Subject: Tethered drone for blade work

Hello,

We service wind turbines. Today our technicians hang on ropes to look over a blade. We want a tethered heavy-lift multicopter drone with a wheeled head, which it leans on the blade's edge and rolls along while we watch live pictures and distances on the ground. It should stay up as long as the ground supply runs.

It must carry 6.5 kg hung below it, of which 100 m of our lines take 5.5 kg. They are a 6 mm power tether (1,000 V DC, 8 A) and a 5 mm data line. The on-board supply is to be 50 V, to suit our test gear, and loaded hover should take 6.3 kW. If the tether goes dead we want three minutes of flight to get down. One failed motor must not bring it down.

The head leans on the blade with up to 80 N. One wheel may touch first, at 0.5 m/s; allow 200 N on that wheel. We work in light rain. A technician beside the craft must be able to stop all motors with at least 100 mm between the button and any propeller.

Everything, aerials included, has to stand on a pad 3.5 m wide and 2.7 m long, under a cover 0.8 m high. Two people carry it, so 25 kg at most without lines and load.

We need 12 a year, at a build cost of about €30,000 each, bought units included. Our builder is a small machine and sheet-metal shop. It has no dust extraction for fibre laminates, and there is no money for moulds or dies.

Regards,
Head of blade service

# The design

## What 29 kg in the air asks for

I budget 18.5 kg for the craft. Adding up the pieces in the materials chosen below gives about 21.1 kg, plus 1.4 kg of leads, so I size for 22.5 kg. With 6.5 kg hung below, that is 29 kg or 284 N. The other cases are an 80 N push on the blade, 200 N on one wheel, a dead motor and a dead tether.

## Many small rotors, and a head that can turn

| Choice | Option | Result |
|---|---|---|
| Lift | Eight 28-inch rotors in four coaxial pairs | 4 × 0.40 = 1.6 m² of disc; a dead motor takes 1/8 of the thrust |
| | **28 15-inch rotors in 14 coaxial pairs** | 14 × 0.114 = 1.6 m²; a dead motor takes 1/28 |
| | 28 rotors side by side | No coaxial loss, but 14 more stations to carry and feed |
| Frame | Carbon tube | Lighter and stiffer; the shop cannot cut it |
| | **Aluminium tube** | Sawn and drilled in-house |
| Head | Fixed to its boom | An off-centre touch turns the whole craft at once |
| | **Sprung pivot, ±10°** | The head lines up with the blade first |

The frame is a 1,400 mm square with a cross inside it. A pod sits in the middle of each side, a tower stands in the centre, and the boom runs forward under the front pod.

Rotor pairs stand 350 mm from the pods, and 385 mm on the two outboard arms. A 15-inch disc then clears the tower by 350 − 190.5 − 125 = 34.5 mm. A 16-inch one would leave 22 mm.

Each motor gives 22 N at its peak of 11 A and 0.57 N m. Coaxial pairs lose about 15%, so 28 × 22 × 0.85 = 524 N, 1.8 times the loaded weight. The mean hover thrust is 284 / (28 × 0.85) = 12 N. Torque follows thrust, so that takes about 0.31 N m of the 0.36 N m that a motor can hold for good. The propellers are driven directly, without gears.

## A frame that is strong before it is stiff

The load and the tower put about 104 N on the hub, or 26 N an arm. If the pods carried all of it, the bending at the hub would be 26 × 0.67 = 17 N m. A 22 × 1.5 mm tube in 6061 has about 400 mm³ left at its dowel hole, so the stress is 43 MPa against a yield of 276. The side tubes carry less and have 1 mm walls.

Split clamps between 2 mm plates hold the tubes. Dowels fix the angle of the elbows, saddles and pods, so that every rotor stands upright. A milled cross joins the radial tubes and takes the eye bolt for the lines.

## Touching the blade with one wheel first

The axle is clamped 160 mm from its middle and the wheels stand at 635 mm. From the clamp's outer face the lever is 471 mm, so 200 N bends the 22 × 1 mm tube to 200 × 471 / 331 = 284 MPa. 6061 would yield at 194 N; 7075 holds to about 355 N. The crossbar is cut from the same stock.

A waisted spool takes the blade's edge, with a 400 mm wheel on each side. Wheels and spool are hollow structural foam, which keeps weight off the nose.

Two springs of 2.2 N/mm centre the head, with about 40 N m/rad. The spool's front lies 0.385 m ahead of the pivot, so the head would fold at about 40 / 0.385 = 104 N; I count on 95 N. Rubber sleeves touch at 7.5° and end the swing at 10°, with the crossbar still about 30 mm from the front propellers.

## Eight kilowatts through a 6 mm line

A bought converter turns 1,000 V into 50 V at up to 160 A. It stands upright in the tower, and a duct makes nearly all the fan's air pass its fins. The motors' peak is 28 × 11 = 308 A, and a 12-cell battery in the rear pod gives what the converter cannot. There it also offsets the head.

The battery holds 44.4 × 5.5 = 244 Wh. Three minutes would take about 340 Wh; a pack stacked that much higher would meet the pod cover's sloping wall.

Copper links join converter, contactor and fuse block, so no motor current crosses a board in the tower. Each pod has an 80 A fuse. The stop button drops the contactor, which cuts tether and battery alike.

Leads to the pods pass between upper and lower propellers. Printed guides therefore grip each lead in its own clip, and no slack can creep in. Two flight controllers have a CAN bus each. A camera and a range sensor look in under the spool and send live pictures and distances down the data line; a ground sensor hangs under the rear pod, and two radios and the video encoder sit in the other three.

## Twelve a year without a mould

The cost aim and the volume settle the covers: printed nylon needs no tool.

| Pieces | Material | Process | What it asks of the shape |
|---|---|---|---|
| Frame tubes, boom, legs, side rods | 6061 | Saw; drill where dowelled | Holes through one wall |
| Axle, crossbar | 7075 | Saw; crossbar drilled | Plain tube |
| Cross, elbows, clamps, saddles, hangers | 6061 | Mill | Flat faces, drilling in jigs |
| Leg sockets, hubs, stub axles, sleeves, boom eye | 6061 | Turn | Round bodies, a few milled flats |
| Hub, pod, pivot and fork plates | 6061 | Laser | 2 mm, flat |
| Rack sides, brackets, battery tray and straps | 5052 | Laser, brake | Bend radii of 2 to 3 mm |
| Bus links | Copper, tinned | Laser | Flat |
| Covers, skirt, duct, switch hood, controller shells, guides | PA12 | Powder printing | Walls mostly 1.5 to 2 mm |
| Wheels; spool | PVC foam | Rout; turn | Hollow parts, bonded |
| Rod holders | Acetal | Turn | Insulates the aerials |
| Boards | FR4 | Board line, varnish | Plugs left bare |

Motors, propellers, speed controllers, converter, contactor, battery, sensors, bearings and fasteners are bought.

## From hub plate to propellers

1. Fit the lower plates with nuts, glands, three of the legs and the boom hangers.
2. Lay in the lower clamp halves, the bonded cross and the bonded corners; close with upper clamps, dowels and plates.
3. Add pod boards, decks, battery, switch hood, motors and speed controllers.
4. Build the rack on the bench, fit it and the shelf, then lay the harness from the pods inward and close the tower.
5. Build the head on the bench. Clamp the boom and the front leg under the front pod, then fit head, pivot screw and springs.
6. Fit side rods and pod covers, test without propellers, then fit the propellers.

For service, four screws free each pod cover or the tower cover. A key lets the tower cover on one way only. One end screw frees a wheel.

## Check against the request

The changes named below are not yet in the model that follows, and all five hold up its release, as does the regulator if the buyer needs it.

| Target | Verdict |
|---|---|
| 6.5 kg hung load | Missed for long flights: thrust is 1.8 times the loaded weight, but the front motors are overloaded, see below |
| Stays up on ground supply | Missed, for the same reason |
| 50 V on board | Met on the tether; missed on the battery alone, which gives 44.4 V. Does the buyer's test gear need 50 V then too? If so, a regulator must be added |
| 6.3 kW loaded hover | Probably missed: 6.3 kW is my estimate at 27.6 kg; at 29 kg it becomes 6.3 × (29/27.6)^1.5 = 6.8 kW. The converter is rated at 8 kW, less what the line and its own losses take from 8 A at 1,000 V. Will the buyer accept that, and a little more for the heavier parts asked for here? |
| Three minutes without tether | Missed: about two. The pack must hold well over 340 Wh, since it lifts its own added weight too, under a larger pod cover; all changes together must add clearly less than the 25 − 22.5 = 2.5 kg left to carry, since hover at 31.5 kg would take 7.7 kW, all that the line brings to the converter before its own losses; their weights are still to be added up |
| One failed motor | Not shown: 27/28 of the thrust remains, but a front motor that dies in the 80 N push leaves its 21 N to others that peak at 22 N. The larger motors must take that too; the worst one's share has to be worked out, then tested |
| 80 N push | Missed: the push asks about 21 N of the front motors, which give 22 N at their peak, see below. The head is to be tested: with the blade centred on the spool, it stays straight up to about 95 N; off centre it swings to a stop |
| 200 N on one wheel | The axle holds, at 284 MPa. The stops, about 60 mm behind the pivot, get 200 × 0.635 = 127 N m, or some 2 kN on one sleeve and its M3 screw: these, the pivot and the boom's hangers have to be worked out for it; pivot and stops to be tested, as is the touch at 0.5 m/s |
| Light rain | To be tested: boards are varnished and covers drain, but there is no sealing grade |
| Stop button 100 mm from propellers | Met: about 145 mm from the button's edge, though the hand reaches in between two discs. A longer hood must bring the button out past both; the pad leaves 2.7 − 2.43 = 0.27 m |
| 3.5 × 2.7 × 0.8 m | Met: 3.07 × 2.43 × 0.73 m, with propellers turning and head swung |
| 25 kg | Not shown: the tally gives 22.5 kg without the changes; to be added up and weighed with them |
| €30,000 | Not costed; stock tube, stock motors and printed covers serve it. Bought units and prints must be priced before release, and the shop's hours for twelve a year added up |

These weak spots stay open:

- The centre of mass lies about 115 mm ahead of the tower. In loaded hover the four front motors give an estimated 16 N, over the 14 N or so that they can hold for good. The six half as far forward give 12 + (16 − 12)/2 = 14 N, with nothing in hand. To push with 80 N the craft leans by about 16°, which brings the head some 0.42 m below the rotors. The blade's 80 × 0.42 = 34 N m then adds 34 × 0.7 / (5.4 × 0.85) = 5 N to each front motor, where 5.4 m² is the sum of the squares of all the motors' distances fore and aft. That makes 21 N, and leaves next to nothing for control. All ten must be a larger size that holds well over 0.57 × 21/22 = 0.54 N m and peaks well above 22 N, tested with its own weight on the nose; its currents and the pod fuses for them have to be worked out.
- Aluminium leaves the frame's first modes at about 6 to 10 Hz, which the controllers must filter. Whether they still steer steadily with that filter has to be worked out and flown.
- The wheels' side area lets the craft hold its heading only up to about 5 m/s of cross wind. Turbines see more, so the saddles must tilt the rotors, which now stand upright, to help turn the craft; the angle, and the motors' load at it in a steady wind, have to be worked out and flown.
- A blown pod fuse stops six or eight rotors, and I have not shown that it flies on after that. Each pod needs two fused feeds, one for the upper and one for the lower rotors; flight with either dead has to be worked out and tested.

design.py (build123d, millimetres) builds the pieces and their assembly, and ends with product, the parts list, where each made piece names the folder of its shop programs. Its other words: bodies: what moves as one, the first standing still; joins: how the copies of a body hold; joints: a tree, each at 0 in the pose drawn; flexible: thin and springy; stops: copies that meet at the end of a range; springs: their two ends; cables: drawn only; order: each copy with the way it comes from, and how far; show: about six seconds of the product at work; bends: pressed aside as the other moves; carries: the load of its use; yearly: how many are made in a year; spec: the ratings, loads, sizes and flows of such a product; drives: what moves each axis; tools: tool points with their payload; balances: it walks, flies, swims or balances. Part 1 of 4:

FILE: design.py
"""Tethered multicopter for wind turbine blades: 28 rotors in coaxial pairs, four pods, a central tower and a wheeled contact head."""

import math
from collections import defaultdict

from build123d import *


# ---- Frame. A pod's own x points outward and its y along the frame's side.
FRAME = 1400
POD_AT = FRAME / 2
HEIGHT = 290  # tube centres above the floor
POD_ANGLES = REAR, LEFT, FRONT, RIGHT = 0, 90, 180, 270
TUBE = 22
TUBE_WALL, CROSS_WALL = 1, 1.5
HUB_CROSS, CROSS_SPIGOT, CROSS_BORE, CROSS_TAP, CROSS_DRILL = 28, 40, 14, 14, 17  # carries the arms' bending through the hub
CROSS_START, CROSS_END, WING_END = HUB_CROSS / 2, POD_AT + 56, 1130
SIDE_START = 20
COAX_GROMMET, COAX_AT = (5, 3, 8, CROSS_WALL), -78  # hole, bore, flange, panel
ELBOW, ELBOW_ROUND, ELBOW_SPIGOT, ELBOW_BORE = 24, 8, 25, 15
GLUE_PLAY, LEAD_IN, BEARING_PRESS, RUBBER_GRIP = 0.1, 0.5, 0.02, 0.6
DOWEL, DOWEL_L, DOWEL_PRESS, DOWEL_PLAY, DOWEL_IN = 3, 10, 0.02, 0.1, 15  # ISO 2338 pins clock each fitting on its tube
DOWEL_SEAT, DOWEL_HOLE = DOWEL - DOWEL_PRESS, DOWEL + DOWEL_PLAY
SIDE_LENGTH = POD_AT - SIDE_START - ELBOW / 2
M3_CLEAR, M4_CLEAR, INSERT_HOLE, INSERT_DEEP = 3.4, 4.5, 4, 6
CLINCH_HOLE, CLINCH_M4_HOLE, CLINCH_M4_H = 4.2, 5.4, 2
WASHERS = {4: (4.3, 12, 1), 5: (5.3, 15, 1)}  # ISO 7093: bore, outside, thickness
PITCHES = {3: 0.5, 4: 0.7, 5: 0.8, 6: 1, 8: 1.25, 16: 1.5}

# ---- Split clamps between plates
CLAMP_W, CLAMP_H, CLAMP_T, CLAMP_PITCH, CLAMP_GAP = 40, 14, 8, 31, 1
PLATE = 2
PLATE_TOP = CLAMP_H + PLATE
HUB_CLAMPS = [(96, a) for a in POD_ANGLES]  # distance, direction
POD_CLAMPS = [(95, 180), (42, 0), (32, 90), (88, 90), (32, 270), (88, 270)]  # the first is keyed to its tube

# ---- Rotor stations
ARM, OUTER_ARM = 350, 385
SADDLE_L, SADDLE_W, SADDLE_H, SADDLE_TABLE, SADDLE_RIB, SADDLE_WAIST = 60, 39, 18, 2.5, 7, 32
SADDLE_SCREW_X, SADDLE_SCREW_Y, SADDLE_TAP, SADDLE_DRILL, SADDLE_OPENING = 26.5, 15, 9, 11, 10
MOTOR_D, MOTOR_H, MOTOR_BASE, MOTOR_FOOT, MOTOR_PCD = 46.4, 28, 40, 4, 25
STATOR_D, STATOR_STACK, MOTOR_SHAFT, MOTOR_SPIGOT, MOTOR_SEAT = 40, 10, 8, 4, 18
PROP_HUB_D, PROP_HUB_H, PROP_SCREWS, PROP_PITCH = 24, 8, 12, 127  # 15 x 5 inches
BLADE = [(9, 15, 6.4), (26, 20, 4.6), (55, 33, 3), (90, 34, 2.4), (130, 28, 1.8), (165, 20, 1.3), (190, 8, 0.8)]  # radius, chord, thickness
WASHER_D = 22
SHELL_AT, SHELL_WALL, SHELL_GAP = 215, 1.5, 0.6
SHELL = [(-40, 40, 27), (-26, 52, 32), (26, 52, 32), (40, 40, 27)]  # place, width, height
SHELL_ROUND, SHELL_SCREW, SHELL_SEAT, SHELL_PILOT, SHELL_WEB, SHELL_RELIEF = 11, 22, 7.5, 10, 9, 13
ESC_L, ESC_T, ESC_H, ESC_Y, ESC_PLAY = 48, 6, 20, 14.6, 0.2
GUIDES, GUIDE_Y, GUIDE_L, GUIDE_WALL, GUIDE_BARB = (215, 412), 33, 10, 2, 0.8
GUIDE_TONGUE, GUIDE_LIP = (5, 14), 1.5  # a cable tie draws the tongue down on the tube
CLIP_GRIP, CLIP_MOUTH, CLIP_ROW, EAR_ROUND = 0.3, 0.9, 10.5, 2  # a clip squeezes its lead's jacket, and its mouth is this share of its seat
GUIDE_EARS = {(-GUIDE_Y, 0): (10, 17), (GUIDE_Y, 0): (13, 28), (GUIDE_Y + 2.5, CLIP_ROW): (22, 7)}  # width and height, by place
ARM_LEADS = {"feed": (6, 180), "battery": (9, 0), "stop": (1.8, 90), "CAN": (3, 90), "Ethernet": (4, 90)}  # diameter, and the way that its clips open
CLIPS = {  # across and above the tube, for each lead of a pair
    "feed": {1: (-GUIDE_Y, 3.6), -1: (-GUIDE_Y, -3.6)}, "battery": {1: (GUIDE_Y, 2.4), -1: (GUIDE_Y, -7.6)},
    "stop": {1: (30.5, CLIP_ROW), -1: (27.5, CLIP_ROW)}, "CAN": {1: (34, CLIP_ROW), -1: (38, CLIP_ROW)}, "Ethernet": {1: (42.5, CLIP_ROW)}}
TIES, TIE_W, TIE_T, TIED_LEAD = {0: 80, 90: 132, 180: 138, 270: 132}, 3.6, 1.2, (2.3, 13.1)  # by direction, distance from the pod
TIED_BUNDLE = [(9.4, 5.7), (3.6, 15.4), (-3.6, 15.4), (-9.4, 5.7)]

# ---- Pods. Rows: height, inner face, outer face, half width, inner and outer corner cut
POD = [(-20, -115, 52, 105, 42, 12), (40, -125, 60, 115, 45, 12), (150, -30, 40, 75, 12, 8)]
POD_WALL, POD_EDGE, POD_SHOULDER = 1.5, 4, (12, 48)  # the shoulder on the outer face: its rise, and the face above it
POD_FLOOR = (-112, 49, 102, 42, 12)
POD_NOTCH, POD_NOTCH_WIDE, POD_NOTCH_TOP = 27, 84, 21  # they end below the board, and every lead climbs from them, so that rain drips off
POD_BOSSES = [(x, s * y) for x, y in ((38, 90), (-90, 72)) for s in (1, -1)]
POD_BOARD = (-64, 44, 62)  # inner edge, outer edge, half width
POD_POSTS = [(x, s * 52) for x in (-58, 38) for s in (1, -1)]
BOARD, STANDOFF, POST = 1.6, 8, 20
BOARD_Z = CLAMP_H + STANDOFF
BOARD_TOP = BOARD_Z + BOARD
DECK_Z = BOARD_TOP + POST
DECK_TOP = DECK_Z + PLATE
DECK_MIDDLE = (POD_POSTS[0][0] + POD_POSTS[2][0]) / 2
ESC_PLUGS, ESC_PLUG_Y, ESC_PLUG_L, PWM_BACK = {0: 14, 90: 49, 180: 51, 270: 49}, 8, 28, 18  # XT30 pairs by direction and distance, each with a PWM plug behind it
POD_FEED, FEED_PITCH, FEED_HOLE, POD_PLUG_X, POD_CAN, POD_AUX = (-39, -34), 14, 4.4, -60, (24, 38), -41
BATTERY, BATTERY_ROUND, STRAP_W, STRAP_T, STRAP_BEND = (74, 150, 68), 3, 14, 1.5, 2
PAD, PAD_T, PAD_SQUEEZED, BAND_W, BAND_GRIP = (26, 14), 3, 2, 12, 0.4  # foam, squeezed by a third
TONGUE_W, TONGUE_H, TONGUE_BEND = 30, 22, 3
RADIO, RADIO_SCREWS = (40, 80, 18), 50
GROUND_SENSOR, GROUND_SENSOR_AT, SENSOR_PITCH, FLOOR_BRIDGE = (32, 56, 36), (-50, -60), 24, 10  # under the rear pod

# ---- Switch hood, behind the rear pod and clear of every propeller
SWITCH_X, SWITCH_Y, SWITCH_Z, SWITCH_HOLE, SWITCH_PANEL = 88, 16, -42, 16.2, 2
SWITCH_HOOD, SWITCH_HOOD_WALL, SWITCH_HOOD_SILL = (54, 80, 42), 2, 18
RUNNER_HEEL, RUNNER_W, RUNNER_SCREWS = 22, 13, [(43.5, 32), (43.5, -32)]
STOP_TRAVEL, STOP_DEEP, STOP_TABS = 4, 34, (8.8, 13.3)
MAIN_TRAVEL, MAIN_DEEP, MAIN_TAB, MAIN_TABS = 2.5, 26, 7, 4

# ---- Legs and side rods
LEG, LEG_AT, FOOT_T, FOOT_DEEP = 18, 22, 4, 20
SOCKET_D, SOCKET_W, SOCKET_T, SOCKET_SPIGOT, SOCKET_BORE = 52, 32, 4, 30, 10
ROD, ROD_TIP, ROD_SEAT = 8, 1530, 40
HOLDER_D, HOLDER_COLLAR, HOLDER_L, HOLDER_NOSE, HOLDER_SPIGOT, HOLDER_WAY = 26, 24, 50, 14, 20, 5
HOLDER_SCREW, HOLDER_SET = -8, 17

# ---- Hub and tower. Rows: height, half width, corner cut
HUB, HUB_CUT = 108, 26
SKIRT = [(-25, 112, 28), (52, 125, 28), (60, 125, 28)]
TOWER = [(60, 125, 28), (76, 125, 28), (435, 100, 22)]
TOWER_WALL, TOWER_EDGE, LIP_PLAY, LIP_TOP = 1.6, 5, 0.2, 74
TOWER_SCREW_X, TOWER_SCREW_Z = 70, 67
SKIRT_NOTCH, SKIRT_NOTCH_TOP, LEDGE, LEDGE_RIB, LEDGE_RIB_H = 84, 27, (36, 14, 4), 2, 30
LEDGES = [(a * 98, b * 62) for a in (1, -1) for b in (1, -1)]
VENTS, VENT = range(369, 424, 9), (110, 4.5)  # on the rear face; the lowest drains the hood
HOOD_X, HOOD_Y, HOOD_SILL, HOOD_DAM, HOOD_GAP = -13, 57, 76, 14, 1
KEY_X, KEY_W, KEY_T, KEY_TOP, KEY_RIB_X, KEY_RIB_H = 119, 40, 3, 116, 100, 24  # a cover that is turned wrongly lands on the key, clear of the controllers
GLANDS, GLAND_HOLE, GROMMET = [(82, -54), (-82, 54)], 16.2, (12, 8, 16, PLATE)
EARTH, EARTH_STUD = (-76, -76), (-48, 85)  # on the hub plate, and on the converter's front
POWER_BOARD, POWER_BOARD_Z = (56, 50), 175  # half length and half height; it stands on the far side of the rack
POWER_POSTS = [(a * 43, b * 38) for a in (1, -1) for b in (1, -1)]
POWER_PLUGS = {  # the way that a plug faces, and its place along that edge
    "precharge": (0, -20), "coil": (0, -5), "modem": (0, 9), "ground": (0, 22), "stop": (180, 0),
    "fan": (90, -26), "supply": (90, -4), "controller A": (90, 16), "controller B": (90, 30),
    **{(a, bus): (270, 42 - 24 * k - 12 * n) for k, a in enumerate((LEFT, FRONT, RIGHT, REAR)) for n, bus in enumerate("AB")}}
RACK_Y, RACK_T, RACK_BEND, RACK_FLANGE, RACK_TOP = 68, 1.5, 2, 21, 362
RACK_FOOT_W, RACK_HEAD_W, RACK_TAPER, RACK_SCREW_Y, RACK_FOOT_X, RACK_HEAD_X = 132, 90, (60, 332), 81, 54, 36
RACK_ARCH, RACK_ARCH_H, RACK_ARCH_ROUND = 84, 35, 10
RACK_WINDOWS, RACK_WINDOW_W, RACK_WINDOW_ROUND = [(124, 198), (210, 284)], 66, 12
CONVERTER, CONVERTER_Z = (58, 2 * RACK_Y, 254), 75
CONVERTER_SCREWS = [(x, z) for x in (-18, 18) for z in (110, 300)]
INLET_Z, OUTLET_Z, FINS_Z = 115, 270, 135

# ---- Heavy current on the converter's front: across, and height. All studs point away from it
TERMINAL_H, UNIT_FLANGE, STUD_L = 12, 3, {6: 11, 8: 14}
LINK_W, LINK_T, LINK_PITCH, LINK_HOLE = 18, 3, 32, 8.4
FUSE_BLOCK, FUSE_BLOCK_Z, FUSE_LID, FUSE_BLOCK_SCREWS = (130, 64), 140, (130, 26, 14), 40
FEED_LANES, FEED_LANE, FEED_STUD_Z = (REAR, RIGHT, LEFT, FRONT), 16, 116
BLOCK_PLUS, BLOCK_MINUS, BLOCK_STUD_Z = 42, -52, 163
CONTACTOR_D, CONTACTOR_H, CONTACTOR_Z, CONTACTOR_STUDS, CONTACTOR_SCREWS = 50, 48, 236, 28, 62
MODEM, MODEM_Z, MODEM_SCREWS = (80, 56, 20), 296, 92
BATTERY_STUDS = [(16, 110), (44, 110)]  # on the converter's back
LUGS = {6: (11, 26, 6.8, 4.8, 9), 8: (14, 34, 9, 7, 13)}  # by stud: palm, length, tube, bore, barrel
LUG_T, LUG_CHEEK, LUG_PLAY = 2, 1.5, 0.1

# ---- Shelf, with the fan and the controllers
SHELF = (160, 178)
SHELF_TOP = RACK_TOP + PLATE
FAN, FAN_T, FAN_PITCH, FAN_BORE, FAN_FLANGE, FAN_X, FAN_LEAD_X = 80, 25, 71.5, 76.4, 4, 32, 52
DUCT_L, DUCT_W, DUCT_WALL, DUCT_GAP, DUCT_KNEE, DUCT_MOUTH, DUCT_RIB, DUCT_BOSS, DUCT_NOTCH = 88, 115, 1.5, 0.3, 285, 160, 8, 13, (6, 16)
CONTROL_BOARD, CONTROL_PITCH, DAMPER_H = 56, 46, 10  # both boards and their plate weigh 75 g: 37 Hz on four gel mounts, a third of the rotors' speed
CONTROLLERS = [(-46, -34), (-46, 34)]
CONTROL_PLUGS = {"bus": (-23, -8), "link": (-23, 8)}

# ---- Boom and head. The head's own origin lies in the middle of its crossbar.
BOOM, BOOM_DROP, BOOM_END = 30, 74, -608
HANGERS, HANGER_W, HANGER_T, HANGER_PITCH, HANGER_TAP, HANGER_DRILL, CAP_H = (LEG_AT, -80), 50, 12, 39, 11, 14, 19
CROSSBAR_X, CROSSBAR, AXLE_AHEAD = -990, 720, 248
PIVOT, PIVOT_SWING, PIVOT_CLAMPS = 35, 10, (-40, 40)  # the swing keeps the crossbar 30 from the front propellers
PIN_D, PIN_THREAD, BUSH_D, BUSH_L, BUSH_FLANGE, BUSH_T = 8, 6, 10, 10, 15, 1
EYE_NOSE, EYE_CHAMFER, EYE_FLAT, EYE_NECK, EYE_SPIGOT, EYE_BORE, EYE_DRILL, EYE_H = 12, 2, 76, 80, 35, 22, 95, 25.5  # its flats reach past the pivot plates
BUFFER_D, BUFFER_BACK, BUFFER_TOUCH, SPACER_D = 20, 60, 7.5, 8
# The rubber meets the boom's eye before the end of the swing, and ends it when half of its wall is squeezed
BUFFER_Y = ((BOOM + BUFFER_D) / 2 + BUFFER_BACK * math.sin(math.radians(BUFFER_TOUCH))) / math.cos(math.radians(BUFFER_TOUCH))
FORK_CLAMPS = [(0, 160), (0, 240), (-AXLE_AHEAD, 160)]
WEB_ENDS, WEB_TABS, WEB_TAB, WEB_PLAY, WEB_HOLES, WEB_HOLE = (-233, -13), 4, (14, 60), 0.2, 7, 16  # a tab's length and pitch
SENSOR_X, SENSOR_Y, SENSOR_Z, SENSOR_TOE = -95, 172, -105, 25  # they look in under the spool, at the blade's edge
BRACKET_W, BRACKET_T, BRACKET_NOSE, BRACKET_BACK, BRACKET_DROP = 40, 2, 8, 20, 109
SPRING_X, SPRING_BAR_Y, SPRING_EYE, SPRING_HOLE = -850, 33, (24, 156), 4
SPRING_D, SPRING_WIRE, SPRING_FREE = 12, 2, 148  # they keep the head straight under a push of 95 N on the spool
BUMPER_T = 5
WHEEL_D, WHEEL_W, WHEEL_Y, WHEEL_EDGE, WHEEL_PHASES = 400, 56, 635, 12, (2, 25)
SPOKES, SPOKE_W, WINDOW_OUT, WINDOW_ROUND = 8, 34, 158, 9
WHEEL_SKIN, WHEEL_RIM, WHEEL_BOSS = 6, 14, 60  # two hollow halves
WHEEL_HUB_D, WHEEL_BARREL, WHEEL_FLANGE, WHEEL_WAY = 72, 32, 2, 25
WHEEL_HUB_L = WHEEL_FLANGE + WHEEL_W + PLATE
WHEEL_BEARING, SPOOL_BEARING = (12, 28, 8, 17), (25, 37, 7, 28.8)  # 6001 and 6805: bore, outside, width, inner ring
STUB_SPIGOT, STUB_COLLAR, STUB_SHOULDER, STUB_SHOULDER_D = 35, 5, 3, 16
STUB_BORE, STUB_HOLLOW, STUB_TAP, STUB_DRILL = 14, 30, 12, 15
JOURNAL, WHEEL_FLOAT = WHEEL_BEARING[0] - 0.02, 0.2  # the wheel slides on by hand, and the end screw cannot load its balls
AXLE_HALF = WHEEL_Y - WHEEL_W / 2 - WHEEL_FLANGE - STUB_SHOULDER - STUB_COLLAR
SPOOL_D, SPOOL_L, SPOOL_WAIST, SPOOL_LAND, SPOOL_EDGE, SPOOL_THROAT = 204, 260, 110, 34, 14, 40
SPOOL_END_D, SPOOL_MOUTH, SPOOL_CONE, SPOOL_WAY, SPOOL_WAY_L = 168, 160, 78, 84, 20  # hollow
SPOOL_HUB_D, SPOOL_BARREL, SPOOL_HUB_L, SPOOL_FLANGE, SPOOL_HUB_WAY, SLEEVE_D = 60, 42, 12, 3, 34, 28
SLEEVE_L = FORK_CLAMPS[2][1] - CLAMP_T / 2 - SPOOL_L / 2 - SPOOL_FLANGE

# ---- Cable gland M16 x 1.5 and ring terminal M4, as sold
CABLE_GLAND_D = 16  # entry thread, major diameter
CABLE_GLAND_TL = 8  # length of the entry thread, from the hexagon
CABLE_GLAND_RING = 1  # sealing ring under the hexagon, squeezed
CABLE_GLAND_S = 19  # spanner size of body and dome nut
CABLE_GLAND_H = 23  # height above the panel, tightened
CABLE_GLAND_HEX = 5.5  # top of the body's hexagon above the panel
CABLE_GLAND_NECK = 16.1  # neck inside the dome nut
CABLE_GLAND_SEAL = 13.2  # outside of the seal
CABLE_GLAND_CMAX = 10  # thickest cable
CABLE_GLAND_NS = 22  # spanner size of the locknut
CABLE_GLAND_NT = 5  # thickness of the locknut
CABLE_GLAND_PANEL = 2  # panel between sealing ring and locknut, as drawn
RING_TERMINAL_HOLE = 4.3  # hole in the ring
RING_TERMINAL_B = 8.5  # ring's outer diameter
RING_TERMINAL_T = 0.8  # ring thickness
RING_TERMINAL_F = 7.8  # from the stud's axis to the sleeve
RING_TERMINAL_H = 10.5  # sleeve length
RING_TERMINAL_BARREL = 4.0  # barrel's outer diameter; its bore is BARREL - 2 T
RING_TERMINAL_BARRELL = 4.8  # barrel length
RING_TERMINAL_SLEEVE = 4.9  # sleeve diameter before crimping

UP = (Align.CENTER, Align.CENTER, Align.MIN)
DOWN = (Align.CENTER, Align.CENTER, Align.MAX)
SIDES = (1, -1)


# ---- Outlines that several pieces share

def turned(x, y, angle):
    c, s = math.cos(math.radians(angle)), math.sin(math.radians(angle))
    return x * c - y * s, x * s + y * c


def clamp_holes(clamps):
    return [turned(r, s * CLAMP_PITCH / 2, a) for r, a in clamps for s in SIDES]


def both_sides(points):
    return [*points, *((x, -y) for x, y in reversed(points))]


def octagon(x0, x1, half, cut0, cut1, inset=0):
    """A rectangle with its corners cut at 45 degrees, set in all round by inset."""
    x0, x1, half = x0 + inset, x1 - inset, half - inset
    cut0, cut1 = (c - inset * (2 - math.sqrt(2)) for c in (cut0, cut1))
    return both_sides([(x1, half - cut1), (x1 - cut1, half), (x0 + cut0, half), (x0, half - cut0)])


def rounded(points, radius):
    area = sum(a[0] * b[1] - b[0] * a[1] for a, b in zip(points, points[1:] + points[:1]))
    with BuildSketch(mode=Mode.PRIVATE) as outline:
        Polygon(*(points if area > 0 else points[::-1]), align=None)
        fillet(outline.vertices(), radius)
    return outline.sketch


def facets(rows, inset=0):
    """A faceted body through rows of height and octagon."""
    with BuildPart(mode=Mode.PRIVATE) as body:
        for z, *outline in rows:
            with BuildSketch(Plane.XY.offset(z)):
                Polygon(*octagon(*outline, inset), align=None)
        loft(ruled=True)
    return body.part


def soft_facets(rows, edge, inset=0):
    body = facets(rows, inset)
    return body.solid().fillet(edge, body.edges() - body.edges().group_by(Axis.Z)[0])


def square(rows):
    return [(z, -half, half, half, cut, cut) for z, half, cut in rows]


def tube(diameter, wall, length):
    with BuildPart() as length_of_tube:
        with BuildSketch():
            Circle(diameter / 2)
            Circle(diameter / 2 - wall, mode=Mode.SUBTRACT)
        extrude(amount=length)
    return length_of_tube.part


def plate(outline, windows, holes):
    """A flat plate: its outline and windows are sketches, its holes are places by diameter."""
    with BuildPart() as flat:
        extrude(outline, amount=PLATE)
        for window in windows:
            extrude(window, amount=PLATE, mode=Mode.SUBTRACT)
        for diameter, places in holes.items():
            with Locations(*places):
                Hole(diameter / 2)
    return flat.part


def spun(profile):
    """A turned body about z from its (radius, z) corners."""
    with BuildPart(mode=Mode.PRIVATE) as body:
        with BuildSketch(Plane.XZ):
            Polygon(*profile, align=None)
        revolve(axis=Axis.Z)
    return body.part


def drill_point(diameter):
    return diameter / 2 / math.tan(math.radians(59))


def drilled(diameter, depth):
    """A blind hole from z = 0 down, with the drill's point."""
    return spun([(0, 0), (0, -depth - drill_point(diameter)), (diameter / 2, -depth), (diameter / 2, 0)])


def tapped(thread, length, depth):
    """A blind tapped hole from z = 0 down: the thread at its major diameter, then the core hole."""
    core = (thread - PITCHES[thread]) / 2
    return spun([(0, 0), (0, -depth - drill_point(2 * core)), (core, -depth), (core, -length), (thread / 2, -length), (thread / 2, 0)])


# ---- Frame

def drilled_tube(diameter, wall, length, holes):
    """Holes are (diameter, place), through the wall that lies toward y."""
    with BuildPart() as shank:
        add(tube(diameter, wall, length))
        for d, at in holes:
            with Locations(Plane.ZX * Pos(at, 0)):
                Cylinder(d / 2, diameter, align=UP, mode=Mode.SUBTRACT)
    return shank.part


def dowel_seat():
    """Reamed from z = 0 up."""
    Cylinder(DOWEL_SEAT / 2, BOOM, align=UP, mode=Mode.SUBTRACT)


SIDE_HOLES = [(DOWEL_HOLE, at) for at in (ARM - SADDLE_SCREW_X - SIDE_START, SIDE_LENGTH - DOWEL_IN)]
CROSS_HOLES = [(DOWEL_HOLE, r - CROSS_START) for r in (CROSS_START + DOWEL_IN, POD_AT - ARM + SADDLE_SCREW_X, POD_AT - POD_CLAMPS[0][0])]
WING_HOLES = CROSS_HOLES + [(d, r - CROSS_START) for d, r in ((COAX_GROMMET[0], POD_AT + COAX_AT), (DOWEL_HOLE, POD_AT + OUTER_ARM - SADDLE_SCREW_X), (M3_CLEAR, WING_END + HOLDER_SCREW))]


def make_side_tube():
    return drilled_tube(TUBE, TUBE_WALL, SIDE_LENGTH, SIDE_HOLES)


def make_cross_tube():
    return drilled_tube(TUBE, CROSS_WALL, CROSS_END - CROSS_START, CROSS_HOLES)


def make_wing_tube():
    return drilled_tube(TUBE, CROSS_WALL, WING_END - CROSS_START, WING_HOLES)


def spigot(diameter, length):
    """From z = 0 down, with a lead-in at its tip."""
    return spun([(0, -length), (diameter / 2, -length), (diameter / 2, -LEAD_IN), (diameter / 2 - LEAD_IN, 0), (0, 0)])


CROSS_PIN = TUBE - 2 * CROSS_WALL - GLUE_PLAY
CROSS_DOWELS = [turned(CROSS_START + DOWEL_IN, 0, a) for a in POD_ANGLES]


def make_hub_cross():
    with BuildPart() as cross:
        Box(HUB_CROSS, HUB_CROSS, HUB_CROSS)
        with Locations(*[Plane.YZ.rotated((0, 0, a)).offset(CROSS_START + CROSS_SPIGOT) for a in POD_ANGLES]):
            add(spigot(CROSS_PIN, CROSS_SPIGOT))
            add(drilled(CROSS_BORE, CROSS_SPIGOT), mode=Mode.SUBTRACT)
        with Locations(Location((0, 0, -HUB_CROSS / 2), (180, 0, 0))):  # for the eye bolt
            add(tapped(6, CROSS_TAP, CROSS_DRILL), mode=Mode.SUBTRACT)
        with Locations(*CROSS_DOWELS):
            dowel_seat()
    return cross.part


ELBOW_PIN = TUBE - 2 * TUBE_WALL - GLUE_PLAY
ELBOW_DRILL = ELBOW_SPIGOT + 3
ELBOW_DOWELS = [turned(ELBOW / 2 + DOWEL_IN, 0, a) for a in (0, 90)]


def make_corner_elbow():
    end = ELBOW / 2 + ELBOW_SPIGOT
    with BuildPart() as elbow:
        Box(ELBOW, ELBOW, ELBOW)
        fillet(elbow.edges().filter_by(Axis.Z).sort_by_distance((-ELBOW, -ELBOW, 0))[0], ELBOW_ROUND)
        with Locations(Plane.YZ.offset(end), Plane.ZX.offset(end)):
            add(spigot(ELBOW_PIN, ELBOW_SPIGOT))
            add(drilled(ELBOW_BORE, ELBOW_DRILL), mode=Mode.SUBTRACT)
        with Locations(*ELBOW_DOWELS):
            dowel_seat()
    return elbow.part


def clamp_half(bore, width, height, thickness, pitch, hole):
    """Half a split clamp round a tube that lies along x."""
    with BuildPart() as half:
        with BuildSketch(Plane.YZ):
            with Locations((0, CLAMP_GAP / 2)):
                Rectangle(width, height - CLAMP_GAP / 2, align=(Align.CENTER, Align.MIN))
            Circle(bore / 2, mode=Mode.SUBTRACT)
        extrude(amount=thickness / 2, both=True)
        with GridLocations(0, pitch, 1, 2):
            Hole(hole / 2)
    return half.part


def make_tube_clamp():
    return clamp_half(TUBE, CLAMP_W, CLAMP_H, CLAMP_T, CLAMP_PITCH, M3_CLEAR)


def make_keyed_clamp():
    with BuildPart() as clamp:
        add(make_tube_clamp())
        dowel_seat()
    return clamp.part


def make_hub_floor():
    quadrant = [(12, 22), (22, 12), (66, 12), (66, 66), (12, 66)]  # air comes in here
    corner = [(28, 76), (84, 76), (66, 94), (28, 94)]
    windows = [rounded([(a * x, b * y) for x, y in shape], 4) for shape in (quadrant, corner) for a in SIDES for b in SIDES]
    return plate(rounded(octagon(-HUB, HUB, HUB, HUB_CUT, HUB_CUT), 4), windows, {CLINCH_HOLE: clamp_holes(HUB_CLAMPS), GLAND_HOLE: GLANDS, 6.6: [(0, 0)]})


RACK_FEET = [(a * RACK_FOOT_X, b * RACK_SCREW_Y) for a in SIDES for b in SIDES]
RACK_HEADS = [(a * RACK_HEAD_X, b * RACK_SCREW_Y) for a in SIDES for b in SIDES]


def make_hub_plate():
    spoke = [(52, -22), (84, -22), (84, 22), (52, 22)]
    windows = [rounded([turned(*p, a) for p in spoke], 6) for a in POD_ANGLES]
    holes = {M3_CLEAR: clamp_holes(HUB_CLAMPS), CLINCH_HOLE: RACK_FEET + LEDGES, CLINCH_M4_HOLE: [EARTH], GROMMET[0]: GLANDS,
             26: [turned(38, 38, a) for a in POD_ANGLES], 62: [(0, 0)]}
    return plate(rounded(octagon(-HUB, HUB, HUB, HUB_CUT, HUB_CUT), 4), windows, holes)


GROUND_SENSOR_SCREWS = [(GROUND_SENSOR_AT[0], GROUND_SENSOR_AT[1] + s * SENSOR_PITCH / 2) for s in SIDES]


def make_pod_floor():
    inner, outer = (GROUND_SENSOR_AT[0] - s * FLOOR_BRIDGE / 2 for s in SIDES)
    shapes = [[(-100, 30), (inner, 30), (inner, 92), (-66, 92), (-84, 58), (-100, 52)], [(outer, 30), (-26, 30), (-26, 92), (outer, 92)], [(-8, 42), (38, 40), (38, 78), (-8, 78)]]
    windows = [rounded([(x, s * y) for x, y in shape], 5) for shape in shapes for s in SIDES] + [rounded(both_sides([(-8, 20), (-66, 20)]), 5)]
    hangers = [(x, s * HANGER_PITCH / 2) for x in HANGERS for s in SIDES]
    holes = {CLINCH_HOLE: clamp_holes(POD_CLAMPS) + RUNNER_SCREWS, CLINCH_M4_HOLE: hangers, M3_CLEAR: POD_BOSSES + GROUND_SENSOR_SCREWS}
    return plate(rounded(octagon(*POD_FLOOR), 3), windows, holes)


def make_pod_plate():
    outline = both_sides([(49, 60), (22, 60), (22, 95), (-22, 95), (-22, 60), (-66, 60), (-66, 22), (-102, 22)])
    shapes = [[(-52, 22), (-26, 22), (-26, 46), (-52, 46)], [(-9, 42), (9, 42), (9, 80), (-9, 80)]]
    windows = [rounded([(x, s * y) for x, y in shape], 4) for shape in shapes for s in SIDES]
    windows += [rounded(both_sides([(30, 14), (-52, 14)]), 6), rounded(both_sides([(COAX_AT + 12, 7), (COAX_AT - 10, 7)]), 4)]
    return plate(rounded(outline, 3), windows, {M3_CLEAR: clamp_holes(POD_CLAMPS), CLINCH_HOLE: POD_POSTS})


def make_pod_deck():
    inner, outer, half = POD_BOARD
    windows = [rounded(both_sides([(x + w, 44), (x, 44)]), 5) for x, w in ((-54, 32), (2, 32))]
    return plate(rounded(both_sides([(outer, half), (inner, half)]), 4), windows, {M3_CLEAR: POD_POSTS + [(DECK_MIDDLE, s * RADIO_SCREWS / 2) for s in SIDES]})


def shouldered(rows):
    """The shoulder cuts into the outer face alone; the other faces run straight past it."""
    (rise, face), (waist, ridge) = POD_SHOULDER, rows[1:]
    z, inner, _, *rest = (a + (b - a) * rise / (ridge[0] - waist[0]) for a, b in zip(waist, ridge))
    return [*rows[:2], (z, inner, face, *rest), ridge]


def make_pod_cover():
    outside = soft_facets(shouldered(POD), POD_EDGE)
    inside = soft_facets(shouldered([(z - drop, *rest) for (z, *rest), drop in zip(POD, (0.1, 0.5, POD_WALL))]), POD_EDGE - POD_WALL, POD_WALL)
    with BuildPart() as cover:
        with BuildSketch(Plane.XY.offset(-CLAMP_H)):  # screw bosses, each run into the wall
            for x, y in POD_BOSSES:
                SlotCenterPoint((x + math.copysign(10, x), y + math.copysign(10, y)), (x, y), 10)
        extrude(amount=12)
        add(outside, mode=Mode.INTERSECT)
        add(outside - inside)
        for angle in POD_ANGLES:  # a notch for each arm and its leads
            with BuildSketch(Plane.YZ.rotated((0, 0, angle))):
                with Locations((0, POD_NOTCH_TOP)):
                    RectangleRounded(POD_NOTCH_WIDE if angle == 180 else POD_NOTCH, 80, 7, align=(Align.CENTER, Align.MAX))
            extrude(amount=140, mode=Mode.SUBTRACT)
        with Locations(*[(x, y, -CLAMP_H) for x, y in POD_BOSSES]):
            Cylinder(INSERT_HOLE / 2, INSERT_DEEP, align=UP, mode=Mode.SUBTRACT)
    return cover.part


def make_switch_hood():
    """A roof and a panel for the stop button and the main switch. Two runners hang it under the pod's floor, and their heels take the push."""
    (deep, wide, high), wall = SWITCH_HOOD, SWITCH_HOOD_WALL
    roof, sill, edge = SWITCH_Z + high / 2, SWITCH_Z - high / 2, POD_FLOOR[1]
    with BuildPart() as hood:
        with BuildSketch(Plane.XZ):
            Polygon((RUNNER_HEEL, roof - wall), (SWITCH_X - SWITCH_HOOD_SILL, sill), (SWITCH_X, sill), (SWITCH_X, roof), (edge, roof), (edge, -PLATE_TOP), (RUNNER_HEEL, -PLATE_TOP), align=None)
        extrude(amount=wide / 2, both=True)
        fillet(hood.edges().group_by(Axis.X)[-1], wall)
        with Locations((SWITCH_X - SWITCH_PANEL, 0, SWITCH_Z)):
            Box(2 * deep, wide - 2 * wall, high - 2 * wall, align=(Align.MAX, Align.CENTER, Align.CENTER), mode=Mode.SUBTRACT)
        with Locations((0, 0, roof)):  # room for the leg, its socket and the clamps' nuts
            Box(2 * SWITCH_X, wide - 2 * RUNNER_W, high, align=UP, mode=Mode.SUBTRACT)
            Box(2 * (SWITCH_X - deep), wide - 2 * RUNNER_W, high, mode=Mode.SUBTRACT)
        with Locations(*[Plane.YZ.offset(SWITCH_X) * Pos(s * SWITCH_Y, SWITCH_Z) for s in SIDES]):
            Hole(SWITCH_HOLE / 2, SWITCH_PANEL)
        with Locations(*[(x, y, -PLATE_TOP) for x, y in RUNNER_SCREWS]):
            Hole(M3_CLEAR / 2, 10)
    return hood.part


STRAP_L = POD_BOARD[1] - POD_BOARD[0]
STRAP_PITCH = POD_POSTS[2][0] - POD_POSTS[0][0]


def bent(path, thickness, radius, plane, width):
    """A strip bent square at each corner of path, which runs along the middle of its thickness."""
    with BuildPart(mode=Mode.PRIVATE) as strip:
        with BuildSketch(plane):
            with BuildLine():
                FilletPolyline(*path, radius=radius + thickness / 2)
                offset(amount=thickness / 2, kind=Kind.INTERSECTION, side=Side.BOTH)
            make_face()
            xs, ys = zip(*path)
            ends = [(a, (Vector(a) - Vector(b)).normalized()) for a, b in ((path[0], path[1]), (path[-1], path[-2]))]
            with Locations(*[Vector(a) + way * thickness for a, way in ends]):  # square ends
                Rectangle(2 * thickness, 2 * thickness, mode=Mode.SUBTRACT)
        extrude(amount=width / 2, both=True)
    return strip.part


STRAP_SPAN, STRAP_H, TRAY_SPAN = (BATTERY[k] + 2 * PAD_SQUEEZED for k in (0, 2, 1))


def make_battery_strap():
    leg, low, high = (STRAP_SPAN + STRAP_T) / 2, STRAP_T / 2, STRAP_H + STRAP_T / 2
    with BuildPart() as strap:
        add(bent([(-STRAP_L / 2, low), (-leg, low), (-leg, high), (leg, high), (leg, low), (STRAP_L / 2, low)], STRAP_T, STRAP_BEND, Plane.XZ, STRAP_W))
        with GridLocations(STRAP_PITCH, 0, 2, 1):
            Hole(M3_CLEAR / 2)
    return strap.part


def tray_floor():
    """The rear pod's deck, with x along the battery."""
    with BuildSketch(mode=Mode.PRIVATE) as floor:
        RectangleRounded(2 * POD_BOARD[2], STRAP_L, 4)
        with GridLocations(0, 56, 1, 2):
            RectangleRounded(80, 32, 5, mode=Mode.SUBTRACT)
        with GridLocations(2 * POD_POSTS[0][1], STRAP_PITCH, 2, 2):
            Circle(M3_CLEAR / 2, mode=Mode.SUBTRACT)
    return floor.sketch


def make_battery_tray():
    leg, low, high = (TRAY_SPAN + PLATE) / 2, PLATE / 2, PLATE + TONGUE_H
    with BuildPart() as tray:
        for s in SIDES:  # a tongue rises against each end of the battery
            add(bent([(s * (POD_BOARD[2] - 5), low), (s * leg, low), (s * leg, high)], PLATE, TONGUE_BEND, Plane.XZ, TONGUE_W))
        extrude(tray_floor(), amount=PLATE)
    return tray.part


def make_battery_pad():
    with BuildPart() as pad:
        with BuildSketch():
            RectangleRounded(*PAD, 2)
        extrude(amount=PAD_T)
    return pad.part


def make_battery_band():
    """A ring of foam that is stretched over the battery, under each strap."""
    with BuildPart() as band:
        with BuildSketch():
            RectangleRounded(BATTERY[0] + 2 * PAD_T, BATTERY[2] + 2 * PAD_T, BATTERY_ROUND + PAD_T)
            RectangleRounded(BATTERY[0] - BAND_GRIP, BATTERY[2] - BAND_GRIP, BATTERY_ROUND, mode=Mode.SUBTRACT)
        extrude(amount=BAND_W)
    return band.part


def board(x0, x1, half, holes):
    with BuildPart() as bare:
        extrude(rounded(both_sides([(x1, half), (x0, half)]), 3), amount=BOARD)
        with Locations(*holes):
            Hole(1.6)
    return bare.part


CONTROL_HOLES = [(a * CONTROL_PITCH / 2, b * CONTROL_PITCH / 2) for a in SIDES for b in SIDES]


def make_pod_board():
    with BuildPart() as bare:
        add(board(*POD_BOARD, POD_POSTS))
        with Locations(POD_FEED), GridLocations(0, FEED_PITCH, 1, 2):  # the feed's two wires are soldered in here
            Hole(FEED_HOLE / 2)
    return bare.part


def power_plug(name, inset):
    """Where a plug stands on the power board, inset from its edge."""
    way, along = POWER_PLUGS[name]
    x, y = turned(POWER_BOARD[way in (90, 270)] - inset, 0, way)
    return (along, y) if way in (90, 270) else (x, along)


def make_power_board():
    return board(-POWER_BOARD[0], *POWER_BOARD, POWER_POSTS)


def make_control_board():
    return board(-CONTROL_BOARD / 2, CONTROL_BOARD / 2, CONTROL_BOARD / 2, CONTROL_HOLES)


# ---- Legs and side rods

LEG_LENGTH = HEIGHT - PLATE_TOP - SOCKET_T - FOOT_T
FRONT_LEG_LENGTH = HEIGHT - BOOM_DROP - CAP_H - SOCKET_T - FOOT_T
SOCKET_PIN = LEG - 2 * TUBE_WALL - GLUE_PLAY


def make_leg():
    return tube(LEG, TUBE_WALL, LEG_LENGTH)


def make_front_leg():
    return tube(LEG, TUBE_WALL, FRONT_LEG_LENGTH)


def make_leg_socket():
    r, end = SOCKET_PIN / 2, SOCKET_T + SOCKET_SPIGOT
    with BuildPart() as socket:
        add(spun([(SOCKET_BORE / 2, 0), (SOCKET_D / 2, 0), (SOCKET_D / 2, SOCKET_T), (r, SOCKET_T), (r, end - LEAD_IN), (r - LEAD_IN, end), (SOCKET_BORE / 2, end)]))
        Box(SOCKET_W, 2 * SOCKET_D, 3 * end, mode=Mode.INTERSECT)
        with GridLocations(0, HANGER_PITCH, 1, 2):
            Hole(M4_CLEAR / 2)
    return socket.part


def make_side_rod():
    return tube(ROD, TUBE_WALL, ROD_TIP - WING_END - HOLDER_L + ROD_SEAT)


HOLDER_BORE = ROD + GLUE_PLAY


def make_rod_holder():
    r, floor = CROSS_PIN / 2, HOLDER_L - ROD_SEAT
    with BuildPart() as holder:
        add(spun([(HOLDER_WAY / 2, -HOLDER_SPIGOT), (r - LEAD_IN, -HOLDER_SPIGOT), (r, LEAD_IN - HOLDER_SPIGOT), (r, 0), (HOLDER_D / 2, 0), (HOLDER_D / 2, HOLDER_COLLAR),
                  (HOLDER_NOSE / 2, HOLDER_L), (HOLDER_BORE / 2, HOLDER_L), (HOLDER_BORE / 2, floor), (HOLDER_WAY / 2, floor)]))
        with Locations(Plane.ZX * Pos(HOLDER_SCREW, 0), Plane.ZX * Pos(HOLDER_SET, 0)):
            Cylinder(1.5, HOLDER_D, align=UP, mode=Mode.SUBTRACT)
    return holder.part


# ---- Rotor stations

SADDLE_CLEAR = [(s * SADDLE_SCREW_X, s * SADDLE_SCREW_Y) for s in SIDES]
SADDLE_TAPPED = [(x, -y) for x, y in SADDLE_CLEAR]
MOTOR_SCREWS = [turned(MOTOR_PCD / 2, 0, 45 + a) for a in POD_ANGLES]


def saddle_outline():
    x, y, neck = SADDLE_L / 2, SADDLE_W / 2, SADDLE_L / 2 - SADDLE_RIB - 3
    with BuildSketch(mode=Mode.PRIVATE) as outline:
        Polygon(*both_sides([(x, y), (neck, y), (neck - 6, SADDLE_WAIST / 2), (6 - neck, SADDLE_WAIST / 2), (-neck, y), (-x, y)]), align=None)
        fillet(outline.vertices().filter_by_position(Axis.X, -neck, neck), 7)
        fillet(outline.vertices().filter_by(lambda corner: abs(corner.X) > x - 0.1), 3)
    return outline.sketch


def make_motor_saddle():
    with BuildPart() as saddle:
        extrude(Pos(0, 0, CLAMP_GAP / 2) * saddle_outline(), amount=SADDLE_H - CLAMP_GAP / 2)
        Box(SADDLE_L - 2 * SADDLE_RIB, 2 * SADDLE_W, SADDLE_H - SADDLE_TABLE, align=UP, mode=Mode.SUBTRACT)
        Cylinder(TUBE / 2, 2 * SADDLE_L, rotation=(0, 90, 0), mode=Mode.SUBTRACT)
        Hole(SADDLE_OPENING / 2)
        with Locations(*MOTOR_SCREWS, *SADDLE_CLEAR):
            Hole(M3_CLEAR / 2)
        with Locations(*[Location((x, y, CLAMP_GAP / 2), (180, 0, 0)) for x, y in SADDLE_TAPPED]):
            add(tapped(3, SADDLE_TAP, SADDLE_DRILL), mode=Mode.SUBTRACT)
        with Locations((-SADDLE_SCREW_X, 0)):
            dowel_seat()
    return saddle.part


def make_motor_base():
    with BuildPart() as base:
        with BuildSketch():
            Circle(MOTOR_BASE / 2)
            with PolarLocations(MOTOR_BASE / 2, 4):
                Circle(7, mode=Mode.SUBTRACT)
        extrude(amount=MOTOR_FOOT)
        Cylinder(MOTOR_SHAFT, MOTOR_H - 6, align=UP)  # bearing tube
        Hole(MOTOR_SHAFT / 2 + 0.05)
        with Locations(*MOTOR_SCREWS):
            Hole(1.5)
    return base.part


def make_motor_stator():
    with BuildPart() as stator:
        with Locations((0, 0, 13)):
            Cylinder(STATOR_D / 2, STATOR_STACK)
            Cylinder(STATOR_D / 2 - 1, STATOR_STACK + 6)  # the coils stand out above and below
            Hole(MOTOR_SHAFT)
            with PolarLocations(17, 12):
                Box(12, 1.6, MOTOR_H, mode=Mode.SUBTRACT)
    return stator.part


def make_motor_bell():
    r, ring, roof = MOTOR_D / 2, STATOR_D / 2 + 0.25, MOTOR_H - 5.5
    with BuildPart() as bell:
        add(spun([(0, 0.5), (MOTOR_SHAFT / 2, 0.5), (MOTOR_SHAFT / 2, roof), (ring, roof), (ring, MOTOR_FOOT + 0.5), (r, MOTOR_FOOT + 0.5), (r, roof + 1), (r - 1, roof + 2), (MOTOR_SEAT / 2, roof + 2),
                  (MOTOR_SEAT / 2, MOTOR_H), (MOTOR_SPIGOT / 2, MOTOR_H), (MOTOR_SPIGOT / 2, MOTOR_H + 4.6), (MOTOR_SPIGOT / 2 - 0.4, MOTOR_H + 5), (0, MOTOR_H + 5)]))
        with Locations((0, 0, MOTOR_H)):
            with PolarLocations(15, 6):
                Hole(4.5, 8)
            with GridLocations(PROP_SCREWS, 0, 2, 1):
                Cylinder(1.5, 5, align=DOWN, mode=Mode.SUBTRACT)
    return bell.part


def propeller(hand):
    """Two blades along x; hand 1 lifts when it turns anticlockwise, seen from above."""
    with BuildPart(mode=Mode.PRIVATE) as blade:
        for r, chord, thick in BLADE:
            lean = math.atan(PROP_PITCH / (2 * math.pi * r)) * min(1, (r / BLADE[2][0]) ** 1.7) if r > PROP_HUB_D / 2 else 0
            camber = 0.04 * chord * (r >= BLADE[2][0])
            with BuildSketch(Plane((r, 0, 0), (0, math.cos(lean), hand * math.sin(lean)), (1, 0, 0))):
                with BuildLine():
                    ThreePointArc((-chord / 2, 0), (0, camber + thick / 2), (chord / 2, 0))
                    ThreePointArc((chord / 2, 0), (0, camber / 2 - thick / 2), (-chord / 2, 0))
                make_face()
        loft(ruled=True)
    with BuildPart() as prop:
        Cylinder(PROP_HUB_D / 2, PROP_HUB_H)
        with PolarLocations(0, 2):
            add(blade.part)
        Hole(MOTOR_SPIGOT / 2 + 0.02)
        with GridLocations(PROP_SCREWS, 0, 2, 1):
            Hole(1.6)
    return prop.part


def make_propeller_ccw():
    return propeller(1)


def make_propeller_cw():
    return propeller(-1)


def make_pressure_washer():
    return plate(Circle(WASHER_D / 2), [], {M3_CLEAR: [(s * PROP_SCREWS / 2, 0) for s in SIDES], MOTOR_SPIGOT: [(0, 0)]})


def capsule(inset):
    with BuildPart(mode=Mode.PRIVATE) as body:
        for x, width, height in SHELL:
            with BuildSketch(Plane.YZ.offset(x - math.copysign(inset, x) * (abs(x) == SHELL[-1][0]))):
                RectangleRounded(width - 2 * inset, height - 2 * inset, SHELL_ROUND - inset)
        loft(ruled=True)
    return body.part


def make_controller_shell():
    with BuildPart(mode=Mode.PRIVATE) as room:
        add(capsule(SHELL_WALL))
        Box(SHELL_WEB, 80, 80, mode=Mode.SUBTRACT)
        with GridLocations(ESC_L + 2 * ESC_PLAY + SHELL_WALL, 0, 2, 1):  # ribs that locate the controllers
            Box(SHELL_WALL, 80, 80, mode=Mode.SUBTRACT)
    with BuildPart() as shell:
        add(capsule(0))
        add(room.part, mode=Mode.SUBTRACT)
        split(bisect_by=Plane.XY.offset(SHELL_GAP / 2))
        Cylinder(TUBE / 2, 100, rotation=(0, 90, 0), mode=Mode.SUBTRACT)
        Box(ESC_L + 2 * ESC_PLAY, 2 * ESC_Y, SHELL_RELIEF, mode=Mode.SUBTRACT)  # no feather edge between tube and controllers
        with GridLocations(0, 2 * ESC_Y, 1, 2):
            Box(ESC_L + 2 * ESC_PLAY, ESC_T + 2 * ESC_PLAY, ESC_H + 2 * ESC_PLAY, mode=Mode.SUBTRACT)
            Cylinder(2.4, 100, rotation=(0, 90, 0), mode=Mode.SUBTRACT)  # ways for the leads
        with GridLocations(28, 2 * ESC_Y, 2, 2):  # the propellers' wash cools through these
            Box(14, 3.5, 40, mode=Mode.SUBTRACT)
        with Locations((0, SHELL_SCREW, SHELL_SEAT)):
            Hole(M3_CLEAR / 2)
            Cylinder(3, 10, align=UP, mode=Mode.SUBTRACT)
        with Locations((0, -SHELL_SCREW)):
            Cylinder(1.15, SHELL_PILOT, align=UP, mode=Mode.SUBTRACT)
    return shell.part


def make_speed_controller():
    with BuildPart() as esc:
        Box(ESC_L, ESC_T, ESC_H)
        with Locations(*[(x, ESC_T / 2, 0) for x in (-19, -14, -9, 9, 14, 19)]):
            Box(2.5, 3, ESC_H, mode=Mode.SUBTRACT)
    return esc.part


def make_cable_guide():
    """Grips each lead of an inner arm in a clip of its own, so that no slack can creep in between the propellers."""
    with BuildPart() as guide:
        with BuildSketch(Plane.YZ):
            Circle(TUBE / 2 + GUIDE_WALL)
            with Locations((0, 6)):
                Rectangle(2 * GUIDE_Y, 4)
            for at, size in GUIDE_EARS.items():
                with Locations(at):
                    RectangleRounded(*size, EAR_ROUND)
            for lead, (d, way) in ARM_LEADS.items():
                with Locations(*[Pos(*at) * Rot(0, 0, way) for at in CLIPS[lead].values()]):
                    Circle((d - CLIP_GRIP) / 2, mode=Mode.SUBTRACT)
                    Rectangle(TUBE, CLIP_MOUTH * (d - CLIP_GRIP), align=(Align.MIN, Align.CENTER), mode=Mode.SUBTRACT)
            lip = TUBE / 2 - GUIDE_BARB
            Polygon((lip, 0), (-lip, 0), (-lip, -5), (-lip - 4, -9), (-lip - 4, -TUBE), (lip + 4, -TUBE), (lip + 4, -9), (lip, -5), align=None, mode=Mode.SUBTRACT)
        extrude(amount=GUIDE_L / 2, both=True)
        for start, length, rise in ((0, GUIDE_L / 2 + GUIDE_TONGUE[0], 0), (GUIDE_L / 2 + GUIDE_TONGUE[0], GUIDE_LIP, GUIDE_LIP)):  # the tongue, and a lip behind its tie
            with BuildSketch(Plane.YZ.offset(start)):
                Polygon(*[(y, z + rise) for y, z in TIED_BUNDLE], align=None)
                Rectangle(GUIDE_TONGUE[1], 2 * TUBE, mode=Mode.INTERSECT)
            extrude(amount=length)
        Cylinder(TUBE / 2, 4 * GUIDE_L, rotation=(0, 90, 0), mode=Mode.SUBTRACT)
    return guide.part


# ---- Tower. Like the pods it is open below, for air and to drain: the boards are varnished and stand high above the openings, and the glands only grip their lines

LIP = TOWER_WALL + LIP_PLAY
TOWER_SCREWS = [Plane((a * TOWER_SCREW_X, b * TOWER[0][1], TOWER_SCREW_Z), (1, 0, 0), (0, b, 0)) for a in SIDES for b in SIDES]

def make_tower_skirt():
    outside, (waist, *outline), rim = facets(square(SKIRT)), square(SKIRT)[1], SKIRT[-1][0]
    with BuildPart() as skirt:
        with Locations(*[(x + math.copysign(12, x), y, PLATE_TOP) for x, y in LEDGES]):
            Box(*LEDGE, align=UP)
        for x, y in LEDGES:  # a rib on each side of the screw
            toe, heel, top = x - math.copysign(6, x), x + math.copysign(LEDGE[0] - 6, x), PLATE_TOP + LEDGE[2]
            with BuildSketch(*[Plane.XZ.offset(s * (LEDGE[1] - LEDGE_RIB) / 2 - y) for s in SIDES]):
                Polygon((toe, top), (heel, top), (heel, top + LEDGE_RIB_H), align=None)
            extrude(amount=LEDGE_RIB / 2, both=True)
        add(outside, mode=Mode.INTERSECT)
        add(outside - facets(square(SKIRT), TOWER_WALL))
        for low, high, inset in ((waist + 3, rim, TOWER_WALL / 2), (rim, LIP_TOP, LIP)):  # shoulder, and the lip that the cover laps over
            with BuildSketch(Plane.XY.offset(low)):
                Polygon(*octagon(*outline, inset), align=None)
                Polygon(*octagon(*outline, LIP + TOWER_WALL), align=None, mode=Mode.SUBTRACT)
            extrude(amount=high - low)
        with Locations(*[plane.offset(-LIP) for plane in TOWER_SCREWS]):
            Cylinder(5, INSERT_DEEP + 2, align=DOWN)
            Cylinder(INSERT_HOLE / 2, INSERT_DEEP, align=DOWN, mode=Mode.SUBTRACT)
        with BuildSketch(Plane.XZ):  # the key, which leans in with the cover's rear wall
            Polygon((KEY_X, waist + 3), (KEY_X + KEY_T, waist + 3), (KEY_X + KEY_T, LIP_TOP), (KEY_X, KEY_TOP), (KEY_X - KEY_T, KEY_TOP), (KEY_X, LIP_TOP), align=None)
        extrude(amount=KEY_W / 2, both=True)
        with BuildSketch(Plane.YZ, Plane.XZ):
            with Locations((0, SKIRT_NOTCH_TOP)):
                RectangleRounded(SKIRT_NOTCH, 80, 6, align=(Align.CENTER, Align.MAX))
        extrude(amount=140, both=True, mode=Mode.SUBTRACT)
        with Locations(*[(x, y, PLATE_TOP) for x, y in LEDGES]):
            Hole(M3_CLEAR / 2, 2 * LEDGE[2])
    return skirt.part


def make_tower_cover():
    inside = [(z - drop, *rest) for (z, *rest), drop in zip(square(TOWER), (0.1, 0, TOWER_WALL))]
    bodies = {inset: facets(rows, inset) for rows, inset in ((square(TOWER), 0), (inside, TOWER_WALL))}
    outside, room = (body.solid().fillet(TOWER_EDGE - inset, body.edges().group_by(Axis.Z)[-1]) for inset, body in bodies.items())
    corner = (Align.MIN, Align.CENTER, Align.MIN)
    with BuildPart(mode=Mode.PRIVATE) as hood:  # leads the fan's air to the vents, so that none falls back past the shelf
        with Locations((HOOD_X, 0, SHELF_TOP + HOOD_GAP)):
            Box(200, 2 * (HOOD_Y + TOWER_WALL), 100, align=corner)
            with Locations((TOWER_WALL, 0, TOWER_WALL)):
                Box(200, 2 * HOOD_Y, 100, align=corner, mode=Mode.SUBTRACT)
            with Locations((TOWER_WALL, 0, 0)):
                Box(HOOD_SILL - HOOD_X - TOWER_WALL, 2 * HOOD_Y, TOWER_WALL, align=corner, mode=Mode.SUBTRACT)
            with Locations((HOOD_SILL - HOOD_X, 0, 0)):  # turns back rain that is blown in
                Box(TOWER_WALL, 2 * HOOD_Y, HOOD_DAM, align=corner)
    with BuildPart() as cover:
        add(outside)
        add(room - hood.part, mode=Mode.SUBTRACT)
        z, half, _ = TOWER[1]
        with BuildSketch(*[Plane.XZ.rotated((0, 0, a)) for a in (LEFT, FRONT, RIGHT)]):  # only the rear wall has no rib to meet the skirt's key
            Polygon((KEY_RIB_X, z), (half - 1, z), (half - TOWER_WALL - 1, z + KEY_RIB_H), (KEY_RIB_X, z + KEY_T), align=None)
        extrude(amount=KEY_T / 2, both=True)
        with BuildSketch(Plane.YZ.offset(HOOD_SILL + 2 * TOWER_WALL)):
            with Locations(*[(0, z) for z in VENTS]):
                SlotOverall(*VENT)
        extrude(amount=140, mode=Mode.SUBTRACT)
        with Locations(*TOWER_SCREWS):
            Hole(M3_CLEAR / 2, 5)
    return cover.part


RACK_POSTS = [(x, POWER_BOARD_Z + y) for x, y in POWER_POSTS]


def make_rack_side():
    y, toe, low, high = RACK_Y + RACK_T / 2, RACK_Y + RACK_FLANGE, PLATE_TOP + RACK_T / 2, RACK_TOP - RACK_T / 2
    with BuildPart() as side:
        add(bent([(toe, low), (y, low), (y, high), (toe, high)], RACK_T, RACK_BEND, Plane.YZ, RACK_FOOT_W))
        with BuildSketch(Plane.XZ):
            Polygon(*[(x, z) for z, x in both_sides([(0, RACK_FOOT_W / 2), (RACK_TAPER[0], RACK_FOOT_W / 2), (RACK_TAPER[1], RACK_HEAD_W / 2), (RACK_TOP + 1, RACK_HEAD_W / 2)])], align=None)
            with Locations((0, PLATE_TOP)):
                RectangleRounded(RACK_ARCH, 2 * RACK_ARCH_H, RACK_ARCH_ROUND, mode=Mode.SUBTRACT)  # the side pods' leads pass under this arch
            for bottom, top in RACK_WINDOWS:
                with Locations((0, (bottom + top) / 2)):
                    RectangleRounded(RACK_WINDOW_W, top - bottom, RACK_WINDOW_ROUND, mode=Mode.SUBTRACT)
            with Locations(*CONVERTER_SCREWS):
                Circle(M4_CLEAR / 2, mode=Mode.SUBTRACT)
            with Locations(*RACK_POSTS):
                Circle(CLINCH_HOLE / 2, mode=Mode.SUBTRACT)
        extrude(amount=2 * toe, both=True, mode=Mode.INTERSECT)
        with Locations(*[(s * x, RACK_SCREW_Y, z) for x, z in ((RACK_FOOT_X, low), (RACK_HEAD_X, high)) for s in SIDES]):
            Cylinder(M3_CLEAR / 2, 2 * RACK_T, mode=Mode.SUBTRACT)
    return side.part


FAN_HOLES = [(a * FAN_PITCH / 2, b * FAN_PITCH / 2) for a in SIDES for b in SIDES]
CONTROL_POSTS = [(x + dx, y + dy) for x, y in CONTROLLERS for dx, dy in CONTROL_HOLES]
DAMPERS = [(x + s * CONTROL_PITCH / 2, y) for x, y in CONTROLLERS for s in SIDES]
DUCT_SCREWS = [(FAN_X + a * (DUCT_L - DUCT_BOSS) / 2, b * (DUCT_W - DUCT_BOSS) / 2) for a in SIDES for b in SIDES]


def make_rack_shelf():
    shapes = [both_sides([(-22, 22), (-70, 22)]), *([(-20, s * 46), (-20, s * 72), (-58, s * 72), (-70, s * 60), (-70, s * 46)] for s in SIDES)]
    holes = {CLINCH_HOLE: RACK_HEADS + DAMPERS, M3_CLEAR: DUCT_SCREWS, M4_CLEAR: [(FAN_X + x, y) for x, y in FAN_HOLES], FAN_BORE: [(FAN_X, 0)]}
    return plate(rounded(octagon(-SHELF[0] / 2, SHELF[0] / 2, SHELF[1] / 2, 22, 22), 4), [rounded(shape, 6) for shape in shapes], holes)


def make_controller_plate():
    x, y = CONTROLLERS[1]
    outline = both_sides([(x + s * CONTROL_BOARD / 2, y + CONTROL_BOARD / 2) for s in SIDES])
    return plate(rounded(outline, 3), [], {CLINCH_HOLE: CONTROL_POSTS, M3_CLEAR: DAMPERS})
